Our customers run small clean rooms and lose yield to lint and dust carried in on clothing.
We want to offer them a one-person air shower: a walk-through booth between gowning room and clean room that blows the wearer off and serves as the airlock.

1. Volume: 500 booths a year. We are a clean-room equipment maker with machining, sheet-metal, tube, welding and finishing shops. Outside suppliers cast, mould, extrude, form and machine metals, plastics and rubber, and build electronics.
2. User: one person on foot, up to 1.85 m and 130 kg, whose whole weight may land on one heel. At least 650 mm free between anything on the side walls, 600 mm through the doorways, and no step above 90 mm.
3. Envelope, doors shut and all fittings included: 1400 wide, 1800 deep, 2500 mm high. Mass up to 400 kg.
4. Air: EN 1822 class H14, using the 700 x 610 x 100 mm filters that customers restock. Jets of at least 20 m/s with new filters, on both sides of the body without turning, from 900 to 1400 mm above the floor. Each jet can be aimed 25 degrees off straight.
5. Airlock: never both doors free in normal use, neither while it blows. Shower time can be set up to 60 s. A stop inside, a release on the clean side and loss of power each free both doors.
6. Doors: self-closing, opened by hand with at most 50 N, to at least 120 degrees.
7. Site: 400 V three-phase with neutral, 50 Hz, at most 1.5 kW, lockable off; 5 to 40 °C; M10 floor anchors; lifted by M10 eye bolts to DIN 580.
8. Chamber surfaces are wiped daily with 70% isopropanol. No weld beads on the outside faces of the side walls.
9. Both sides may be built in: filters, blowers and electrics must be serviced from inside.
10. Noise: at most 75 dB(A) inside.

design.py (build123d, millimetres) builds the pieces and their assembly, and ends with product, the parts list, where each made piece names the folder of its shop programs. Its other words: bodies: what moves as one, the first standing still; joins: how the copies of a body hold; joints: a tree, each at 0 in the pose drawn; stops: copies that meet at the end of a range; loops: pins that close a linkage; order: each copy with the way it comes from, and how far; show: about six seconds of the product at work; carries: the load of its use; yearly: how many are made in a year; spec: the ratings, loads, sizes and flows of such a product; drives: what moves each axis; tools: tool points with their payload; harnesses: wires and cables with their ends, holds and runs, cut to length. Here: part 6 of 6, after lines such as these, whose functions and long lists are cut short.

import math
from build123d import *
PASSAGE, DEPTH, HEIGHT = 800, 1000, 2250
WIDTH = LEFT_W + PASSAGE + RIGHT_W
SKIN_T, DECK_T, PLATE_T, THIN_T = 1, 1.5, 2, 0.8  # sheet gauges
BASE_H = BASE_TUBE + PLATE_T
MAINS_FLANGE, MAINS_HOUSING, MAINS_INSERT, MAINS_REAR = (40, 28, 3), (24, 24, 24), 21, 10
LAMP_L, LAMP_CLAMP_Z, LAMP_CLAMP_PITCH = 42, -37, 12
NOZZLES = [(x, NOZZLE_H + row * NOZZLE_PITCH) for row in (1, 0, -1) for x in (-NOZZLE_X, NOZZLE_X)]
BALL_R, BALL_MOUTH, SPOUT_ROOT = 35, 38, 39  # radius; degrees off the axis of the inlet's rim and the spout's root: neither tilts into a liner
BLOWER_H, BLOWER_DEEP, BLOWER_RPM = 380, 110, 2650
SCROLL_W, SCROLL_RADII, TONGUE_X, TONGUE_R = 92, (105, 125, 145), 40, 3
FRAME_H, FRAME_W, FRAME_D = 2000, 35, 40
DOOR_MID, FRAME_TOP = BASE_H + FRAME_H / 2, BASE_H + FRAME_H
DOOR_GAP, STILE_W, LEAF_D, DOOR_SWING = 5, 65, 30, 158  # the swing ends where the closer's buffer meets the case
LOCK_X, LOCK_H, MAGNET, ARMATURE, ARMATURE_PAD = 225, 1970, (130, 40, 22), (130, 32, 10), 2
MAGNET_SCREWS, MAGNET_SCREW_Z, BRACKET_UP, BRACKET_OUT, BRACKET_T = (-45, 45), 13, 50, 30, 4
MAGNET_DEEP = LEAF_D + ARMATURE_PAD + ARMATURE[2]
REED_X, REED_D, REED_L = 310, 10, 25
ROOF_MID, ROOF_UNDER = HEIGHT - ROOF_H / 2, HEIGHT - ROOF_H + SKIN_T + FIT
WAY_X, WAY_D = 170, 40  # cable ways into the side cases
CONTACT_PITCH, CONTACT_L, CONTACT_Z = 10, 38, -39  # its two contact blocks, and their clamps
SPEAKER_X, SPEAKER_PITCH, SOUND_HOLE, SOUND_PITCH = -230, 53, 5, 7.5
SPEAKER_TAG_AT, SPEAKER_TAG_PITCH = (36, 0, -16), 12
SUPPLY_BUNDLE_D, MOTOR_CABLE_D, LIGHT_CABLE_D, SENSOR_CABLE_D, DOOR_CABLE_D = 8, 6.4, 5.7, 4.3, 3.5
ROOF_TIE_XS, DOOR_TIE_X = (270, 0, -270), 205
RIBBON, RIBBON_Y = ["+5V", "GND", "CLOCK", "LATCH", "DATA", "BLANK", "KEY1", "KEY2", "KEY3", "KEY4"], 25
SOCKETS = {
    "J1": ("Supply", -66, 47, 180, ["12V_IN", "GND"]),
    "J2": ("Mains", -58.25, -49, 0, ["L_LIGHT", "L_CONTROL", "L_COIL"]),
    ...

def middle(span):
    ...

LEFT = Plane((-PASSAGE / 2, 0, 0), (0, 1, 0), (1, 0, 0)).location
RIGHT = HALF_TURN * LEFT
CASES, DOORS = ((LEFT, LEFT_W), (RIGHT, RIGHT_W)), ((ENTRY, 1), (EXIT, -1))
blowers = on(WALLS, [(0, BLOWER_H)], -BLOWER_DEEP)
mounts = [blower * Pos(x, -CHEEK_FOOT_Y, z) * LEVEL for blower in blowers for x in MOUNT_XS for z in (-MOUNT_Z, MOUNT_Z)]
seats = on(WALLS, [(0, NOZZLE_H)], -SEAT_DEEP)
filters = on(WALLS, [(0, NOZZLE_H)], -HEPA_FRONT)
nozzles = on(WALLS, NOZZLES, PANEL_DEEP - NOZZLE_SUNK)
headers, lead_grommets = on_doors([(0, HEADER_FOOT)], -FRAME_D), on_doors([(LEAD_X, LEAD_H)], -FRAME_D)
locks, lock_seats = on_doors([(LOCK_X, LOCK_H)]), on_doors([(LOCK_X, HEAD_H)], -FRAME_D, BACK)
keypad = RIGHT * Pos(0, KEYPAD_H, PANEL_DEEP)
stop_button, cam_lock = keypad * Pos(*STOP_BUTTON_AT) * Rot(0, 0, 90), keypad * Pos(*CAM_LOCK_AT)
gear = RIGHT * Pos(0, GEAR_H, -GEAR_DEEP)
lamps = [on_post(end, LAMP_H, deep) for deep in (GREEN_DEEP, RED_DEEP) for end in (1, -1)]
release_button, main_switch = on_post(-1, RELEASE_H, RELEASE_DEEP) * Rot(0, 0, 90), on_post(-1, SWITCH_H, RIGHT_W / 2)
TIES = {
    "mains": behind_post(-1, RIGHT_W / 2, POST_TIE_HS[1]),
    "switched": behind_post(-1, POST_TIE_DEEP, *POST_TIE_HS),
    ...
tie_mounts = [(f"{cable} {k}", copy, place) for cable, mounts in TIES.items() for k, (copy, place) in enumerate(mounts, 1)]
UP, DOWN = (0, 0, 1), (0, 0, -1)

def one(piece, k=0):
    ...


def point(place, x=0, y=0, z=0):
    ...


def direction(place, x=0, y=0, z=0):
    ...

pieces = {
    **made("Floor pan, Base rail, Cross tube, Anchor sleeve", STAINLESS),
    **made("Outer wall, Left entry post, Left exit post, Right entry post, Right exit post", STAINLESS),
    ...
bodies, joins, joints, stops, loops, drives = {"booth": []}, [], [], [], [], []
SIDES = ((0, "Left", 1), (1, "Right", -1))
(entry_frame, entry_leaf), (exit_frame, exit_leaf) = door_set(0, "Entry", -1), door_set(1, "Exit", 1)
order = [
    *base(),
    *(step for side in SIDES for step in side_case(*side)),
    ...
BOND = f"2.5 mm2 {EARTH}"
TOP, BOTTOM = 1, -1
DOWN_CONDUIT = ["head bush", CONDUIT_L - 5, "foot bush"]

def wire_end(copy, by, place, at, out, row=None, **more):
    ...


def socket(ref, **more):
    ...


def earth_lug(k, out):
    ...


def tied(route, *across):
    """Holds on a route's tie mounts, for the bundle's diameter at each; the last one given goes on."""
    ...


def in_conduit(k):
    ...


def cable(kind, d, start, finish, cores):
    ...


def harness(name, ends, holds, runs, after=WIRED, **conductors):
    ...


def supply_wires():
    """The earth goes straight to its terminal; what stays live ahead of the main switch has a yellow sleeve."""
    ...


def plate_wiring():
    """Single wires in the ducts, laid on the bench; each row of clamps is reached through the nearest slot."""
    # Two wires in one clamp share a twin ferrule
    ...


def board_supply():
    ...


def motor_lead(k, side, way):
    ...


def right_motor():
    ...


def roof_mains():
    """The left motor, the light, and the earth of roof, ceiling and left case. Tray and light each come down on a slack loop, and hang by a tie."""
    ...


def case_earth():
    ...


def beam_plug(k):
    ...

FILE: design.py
def roof_signals():
    """Both doors' locks and switches, and the beam's emitter in the left wall."""
    ends, nets = {"J3": socket("J3", fitted_in_place=True), "emitter": beam_plug(0)}, SOCKETS["J3"][-1]
    holds = tied("roof signals", 10, 10, SENSOR_CABLE_D) | tied("entry door", 2 * DOOR_CABLE_D) | tied("exit door", 2 * DOOR_CABLE_D) | tied("emitter", SENSOR_CABLE_D) | in_conduit(2)
    right, left = ([side * PASSAGE / 2, -WAY_X, ROOF_MID] for side in (1, -1))
    runs = [{"via": ["J3", 44, "roof signals 1", 510, right, "roof signals 2"], "cover": "ties"},
            ["roof signals 2", 271, "roof signals 3", 271, "roof signals 4", 535, left, "emitter 1", 186, "emitter 2", 143, *DOWN_CONDUIT,
             240, "emitter 3", 540, point(LEFT, -200, 420, -140), point(LEFT, -60, 540, -110), "emitter"],
            {"via": ["roof signals 2", 210, "entry door 1", 165, "entry door 2"], "cover": "ties"},
            {"via": ["roof signals 2", 210, "exit door 1", 350, [DOOR_TIE_X, WAY_X, HEIGHT - 60], "exit door 2", 165, "exit door 3"], "cover": "ties"}]
    for k, (name, (door, hand)) in enumerate(zip(("entry", "exit"), DOORS)):
        header = f"{name} door {len(TIES[f'{name} door'])}"
        ends[f"{name} lock"] = wire_end(one("Lock magnet", k), "screw", locks[k], (hand * MAGNET[0] / 2, 0, -MAGNET_DEEP - MAGNET_SCREW_Z), (hand, 0, 0), (0, 0, 1), pitch=3.5)
        ends[f"{name} reed"] = wire_end(one("Reed switch", k), "screw", door, (hand * REED_X, FRAME_TOP - FRAME_W + REED_L, -LEAF_D / 2), (0, 1, 0), (1, 0, 0), pitch=3.5)
        holds[f"{name} grommet"] = {"by": one("Lead grommet", k), "at": point(lead_grommets[k], z=SKIN_T / 2), "along": direction(door, z=-1)}
        runs += [[header, 185, f"{name} grommet", 160, f"{name} lock"],
                 [header, 225, point(door, hand * middle((REED_X, DOOR_TIE_X)), FRAME_TOP + 55, -FRAME_D / 2), f"{name} reed"]]
    leads = [cable("2x0.25 cable", DOOR_CABLE_D, "J3", unit, [[nets[2 * k + i], str(2 * k + i + 1), str(i + 1), colour, amps] for i, colour in enumerate(("red", "black"))])
             for k, (unit, amps) in enumerate((("entry lock", 0.17), ("exit lock", 0.17), ("entry reed", 0.005), ("exit reed", 0.005)))]
    beam = cable("2x0.25 cable", SENSOR_CABLE_D, "J3", "emitter", [["+12V", "9", "1", "brown", 0.025], ["GND", "10", "3", "blue", 0.025]])
    return harness("Roof signals", ends, holds, runs, cables=[*leads, beam])


def receiver():
    run = ["J6", 122, "receiver 1", 155, *DOWN_CONDUIT, 250, "receiver 2", 161, "receiver 3", 161, "receiver 4",
           500, point(RIGHT, -150, 480, -205), point(RIGHT, -70, 545, -120), "sensor"]
    cores = [[net, str(k), str(k), colour, 0.025] for k, (net, colour) in enumerate(zip(SOCKETS["J6"][-1], ("brown", "black", "blue")), 1)]
    return harness("Receiver", {"J6": socket("J6", fitted_in_place=True), "sensor": beam_plug(1)}, tied("receiver", SENSOR_CABLE_D) | in_conduit(3), [run],
                   cables=[cable("3x0.25 cable", SENSOR_CABLE_D, "J6", "sensor", cores)])


def block_clamps(name, place, side):
    """Both clamps of the block on that side of a button, or in its middle."""
    return {f"{name} {way}": wire_end(f"{name.title()} button contacts-1", "ferrule", place, (side * CONTACT_PITCH / 2, end * CONTACT_L / 2, CONTACT_Z), (0, end, 0))
            for way, end in (("in", TOP), ("out", BOTTOM))}


def lamp_clamps(k):
    return wire_end(one("Lamp body", k), "ferrule", lamps[k], (0, 0, LAMP_CLAMP_Z), (0, 0, -1), (1, 0, 0), pitch=LAMP_CLAMP_PITCH)


def lamp_wires(name, ref, k, trunk):
    ends = {ref: socket(ref), "green": lamp_clamps(k), "red": lamp_clamps(2 + k)}
    wires = [[net, f"{ref}.{pin}", clamp, f"0.25 mm2 {colour}", 0.02]
             for pin, (net, clamp, colour) in enumerate(zip(SOCKETS[ref][-1], ("green.1", "green.2", "red.1", "red.2"), ("red", "white", "red", "violet")), 1)]
    runs = [{"via": [ref, *trunk], "cover": "sleeve"}, *({"via": [trunk[-1], length, end], "cover": "twisted"} for end, length in (("green", 220), ("red", 120)))]
    return harness(name, ends, tied(name.lower(), 4.5), runs, wires=wires)


def panel_looms():
    """Each crosses the control panel's hinges in a loop."""
    fitted_out = one("Tie mount", len(tie_mounts) - 1)
    runs = [{"via": ["J8", 110, "stop 1", 380, "stop 2", 65, "stop 3"], "cover": "sleeve"}, ["stop 3", 115, "stop in"], ["stop 3", 80, "stop out"]]
    stop = harness("Stop", {"J8": socket("J8"), **block_clamps("stop", stop_button, 1)}, tied("stop", 5), runs, fitted_out,
                   wires=[["L_CONTROL", "J8.2", "stop in.1", "0.75 mm2 red", 0.03], ["L_STOP", "J8.1", "stop out.1", "0.75 mm2 red", 0.03]])
    speaker = wire_end("Speaker-1", "solder", keypad * Pos(SPEAKER_X, 0, -SKIN_T), SPEAKER_TAG_AT, (1, 0, 0), (0, 1, 0), pitch=SPEAKER_TAG_PITCH)
    ends = {"J7": socket("J7"), "speaker": speaker, **block_clamps("stop", stop_button, -1), **block_clamps("release", release_button, 0)}
    runs = [{"via": ["J7", 95, "panel 1", 380, "panel 2"], "cover": "sleeve"}, ["panel 2", 130, "panel 3", 85, "stop in"], ["panel 3", 115, "stop out"],
            {"via": ["panel 2", 212, "speaker 1", 173, "speaker 2", 158, "speaker"], "cover": "twisted"},
            {"via": ["panel 1", 280, "release 1", 136, "release 2", 136, "release 3", 136, "release 4", 136, "release 5"], "cover": "twisted"},
            ["release 5", 140, "release in"], ["release 5", 140, "release out"]]
    low = harness("Panel", ends, tied("panel", 4.5, 4.5, 2.9) | tied("speaker", 2.9) | tied("release", 2.9), runs, fitted_out,
                  wires=[["+12V", "J7.1", "release in.1", "0.25 mm2 red", 0.4], ["RELEASE", "release out.1", "stop in.1", "0.25 mm2 violet", 0.4],
                         ["LOCK_12V", "J7.2", "stop out.1", "0.25 mm2 orange", 0.4],
                         ["SPEAKER_A", "J7.3", "speaker.1", "0.25 mm2 white", 0.4], ["SPEAKER_B", "J7.4", "speaker.2", "0.25 mm2 grey", 0.4]])
    ends = {"J9": socket("J9", exit=direction(gear, 1)), "display": {"board": "Display board-1", "ref": "J1", "exit": direction(gear, 1)}}
    cores = [[net, str(pin), str(pin), "grey", 0.15 if net in ("+5V", "GND") else 0.001] for pin, net in enumerate(RIBBON, 1)]
    ribbon = harness("Ribbon", ends, {name: {**hold, "row": UP} for name, hold in tied("ribbon", 1.2).items()}, [["J9", 345, "ribbon 1", 250, "display"]], fitted_out,
                     cables=[{"kind": "ribbon 10-way", "from": "J9", "to": "display", "cores": cores}])
    strap = harness("Panel earth", {"case": earth_lug(6, (1, 0, 0)), "panel": earth_lug(4, (0, -1, 0))}, {}, [["case", 320, "panel"]],
                    wires=[["PE", "case.1", "panel.1", BOND]])
    return [stop, low, ribbon, strap]


harnesses = [
    supply_wires(), plate_wiring(), board_supply(), right_motor(), roof_mains(), *(motor_lead(*side) for side in SIDES), roof_signals(), receiver(),
    lamp_wires("Entry lamps", "J4", 0, [76, "entry lamps 1"]),
    lamp_wires("Exit lamps", "J5", 1, [45, "exit lamps 1", 132, "exit lamps 2", 251, "exit lamps 3", 251, "exit lamps 4", 285, "exit lamps 5"]),
    case_earth(),
    *panel_looms(),
]

product = {
    "name": "Personnel air shower",
    "yearly": 500,
    "pieces": pieces,
    "bodies": bodies,
    "joins": joins,
    "joints": joints,
    "stops": stops,
    "loops": loops,
    "drives": drives,
    "tools": [{"on": "Floor pan-1", "at": [0, 0, BASE_H], "payload_kg": 150}],
    "carries": [{"on": ["Floor pan-1"], "newtons": 1500}],  # a heavy user on one foot; the floor spans 74 between its tubes
    # Supply: 400 V 3N~ 50 Hz, 3 A, from the inlet X0 in the right lid by 1.5 wires through the lockable main switch Q0 to the terminals X1 and the main breaker Q1.
    # Blowers: contactor KM1, then the motor breakers Q2 and Q3, 1.3 A each; 4 x 0.75 down the exit end's conduits, the left one by way of the roof.
    # 230 V, 0.3 A from the control breaker Q4: the 12 V supply T1, and by relays on the control board KM1's coil and the light (3 x 0.75).
    # 12 V DC, 1 A from T1: the control board, and on its outputs two locks at 0.17 A (2 x 0.25) and four lamps at 20 mA.
    # 5 V DC, 0.6 A from the control board: the display board by the ribbon, and the speaker's amplifier.
    # Inputs: two reed switches (2 x 0.25) and the beam's receiver (3 x 0.25); both beam leads go down the entry end's conduits.
    # The stop button breaks KM1's coil by one contact, and the 12 V of the locks and the fan's relay by the other; the release on the clean room's side breaks that 12 V too.
    # Earth: 2.5 from X1 to the right case, the roof and the ceiling, and from the first two on to the control panel and the left case; motors and light by a core of their cables.
    "harnesses": harnesses,
    "order": order,
    "show": [
        {"move": {"entry door": 95}, "seconds": 1.2},
        {"light": True, "seconds": 0.3},
        {"move": {f"nozzle {i + 1}.tilt": 20 for i in range(len(nozzles))}, "seconds": 0.6},
        {"move": {"entry door": 0}, "seconds": 1.2},
        {"move": {"left blower": 2160, "right blower": 2160}, "seconds": 1.5, "steady": True},
        {"move": {"exit door": 95}, "seconds": 1},
        {"move": {"exit door": 0}, "seconds": 1},
    ],
    # Air, each side: the wheel's rim runs at 25 m/s and gives about 700 Pa; six jets of 30 at a mean 23 m/s pass 350 m3/h and take 500 Pa, new filters and turns 200 Pa.
    # Interlock: while one door stands open the other is locked; both lock while it blows, and the stop button, the release, the main switch or loss of power frees both.
    # The controller's program, which runs timer and interlock, isn't part of this design
    "spec": {
        "size": [WIDTH, None, HEIGHT + MAINS_HOUSING[2]],
        "grams": 300000,
        "volts": 400,
        "watts": 1150,  # the ratings of both motors, the light and the controls
        "rpm": BLOWER_RPM,
        "range_c": [5, 40],
        "flows": [  # blower to the HEPA filter, and from the filter to a jet
            *({"of": "air", "bar": 0.008, "in": point(blower, z=SCROLL_W / 2), "out": point(seat, z=-10), "bore": 30} for blower, seat in zip(blowers, seats)),
            *({"of": "air", "bar": 0.004, "in": point(face, z=5), "out": point(nozzle, z=BALL_R), "bore": 25} for face, nozzle in zip(filters, nozzles[::len(NOZZLES)])),
        ],
        # The booth stands by its weight; the site's anchors aren't drawn
        "mates": [["Floor pan-1", "M10 floor anchors"], ["Filter seat-1", "HEPA filter 700 x 610"], ["Filter seat-2", "HEPA filter 700 x 610"], ["Lifting boss-1", "M10"]],
    },
}
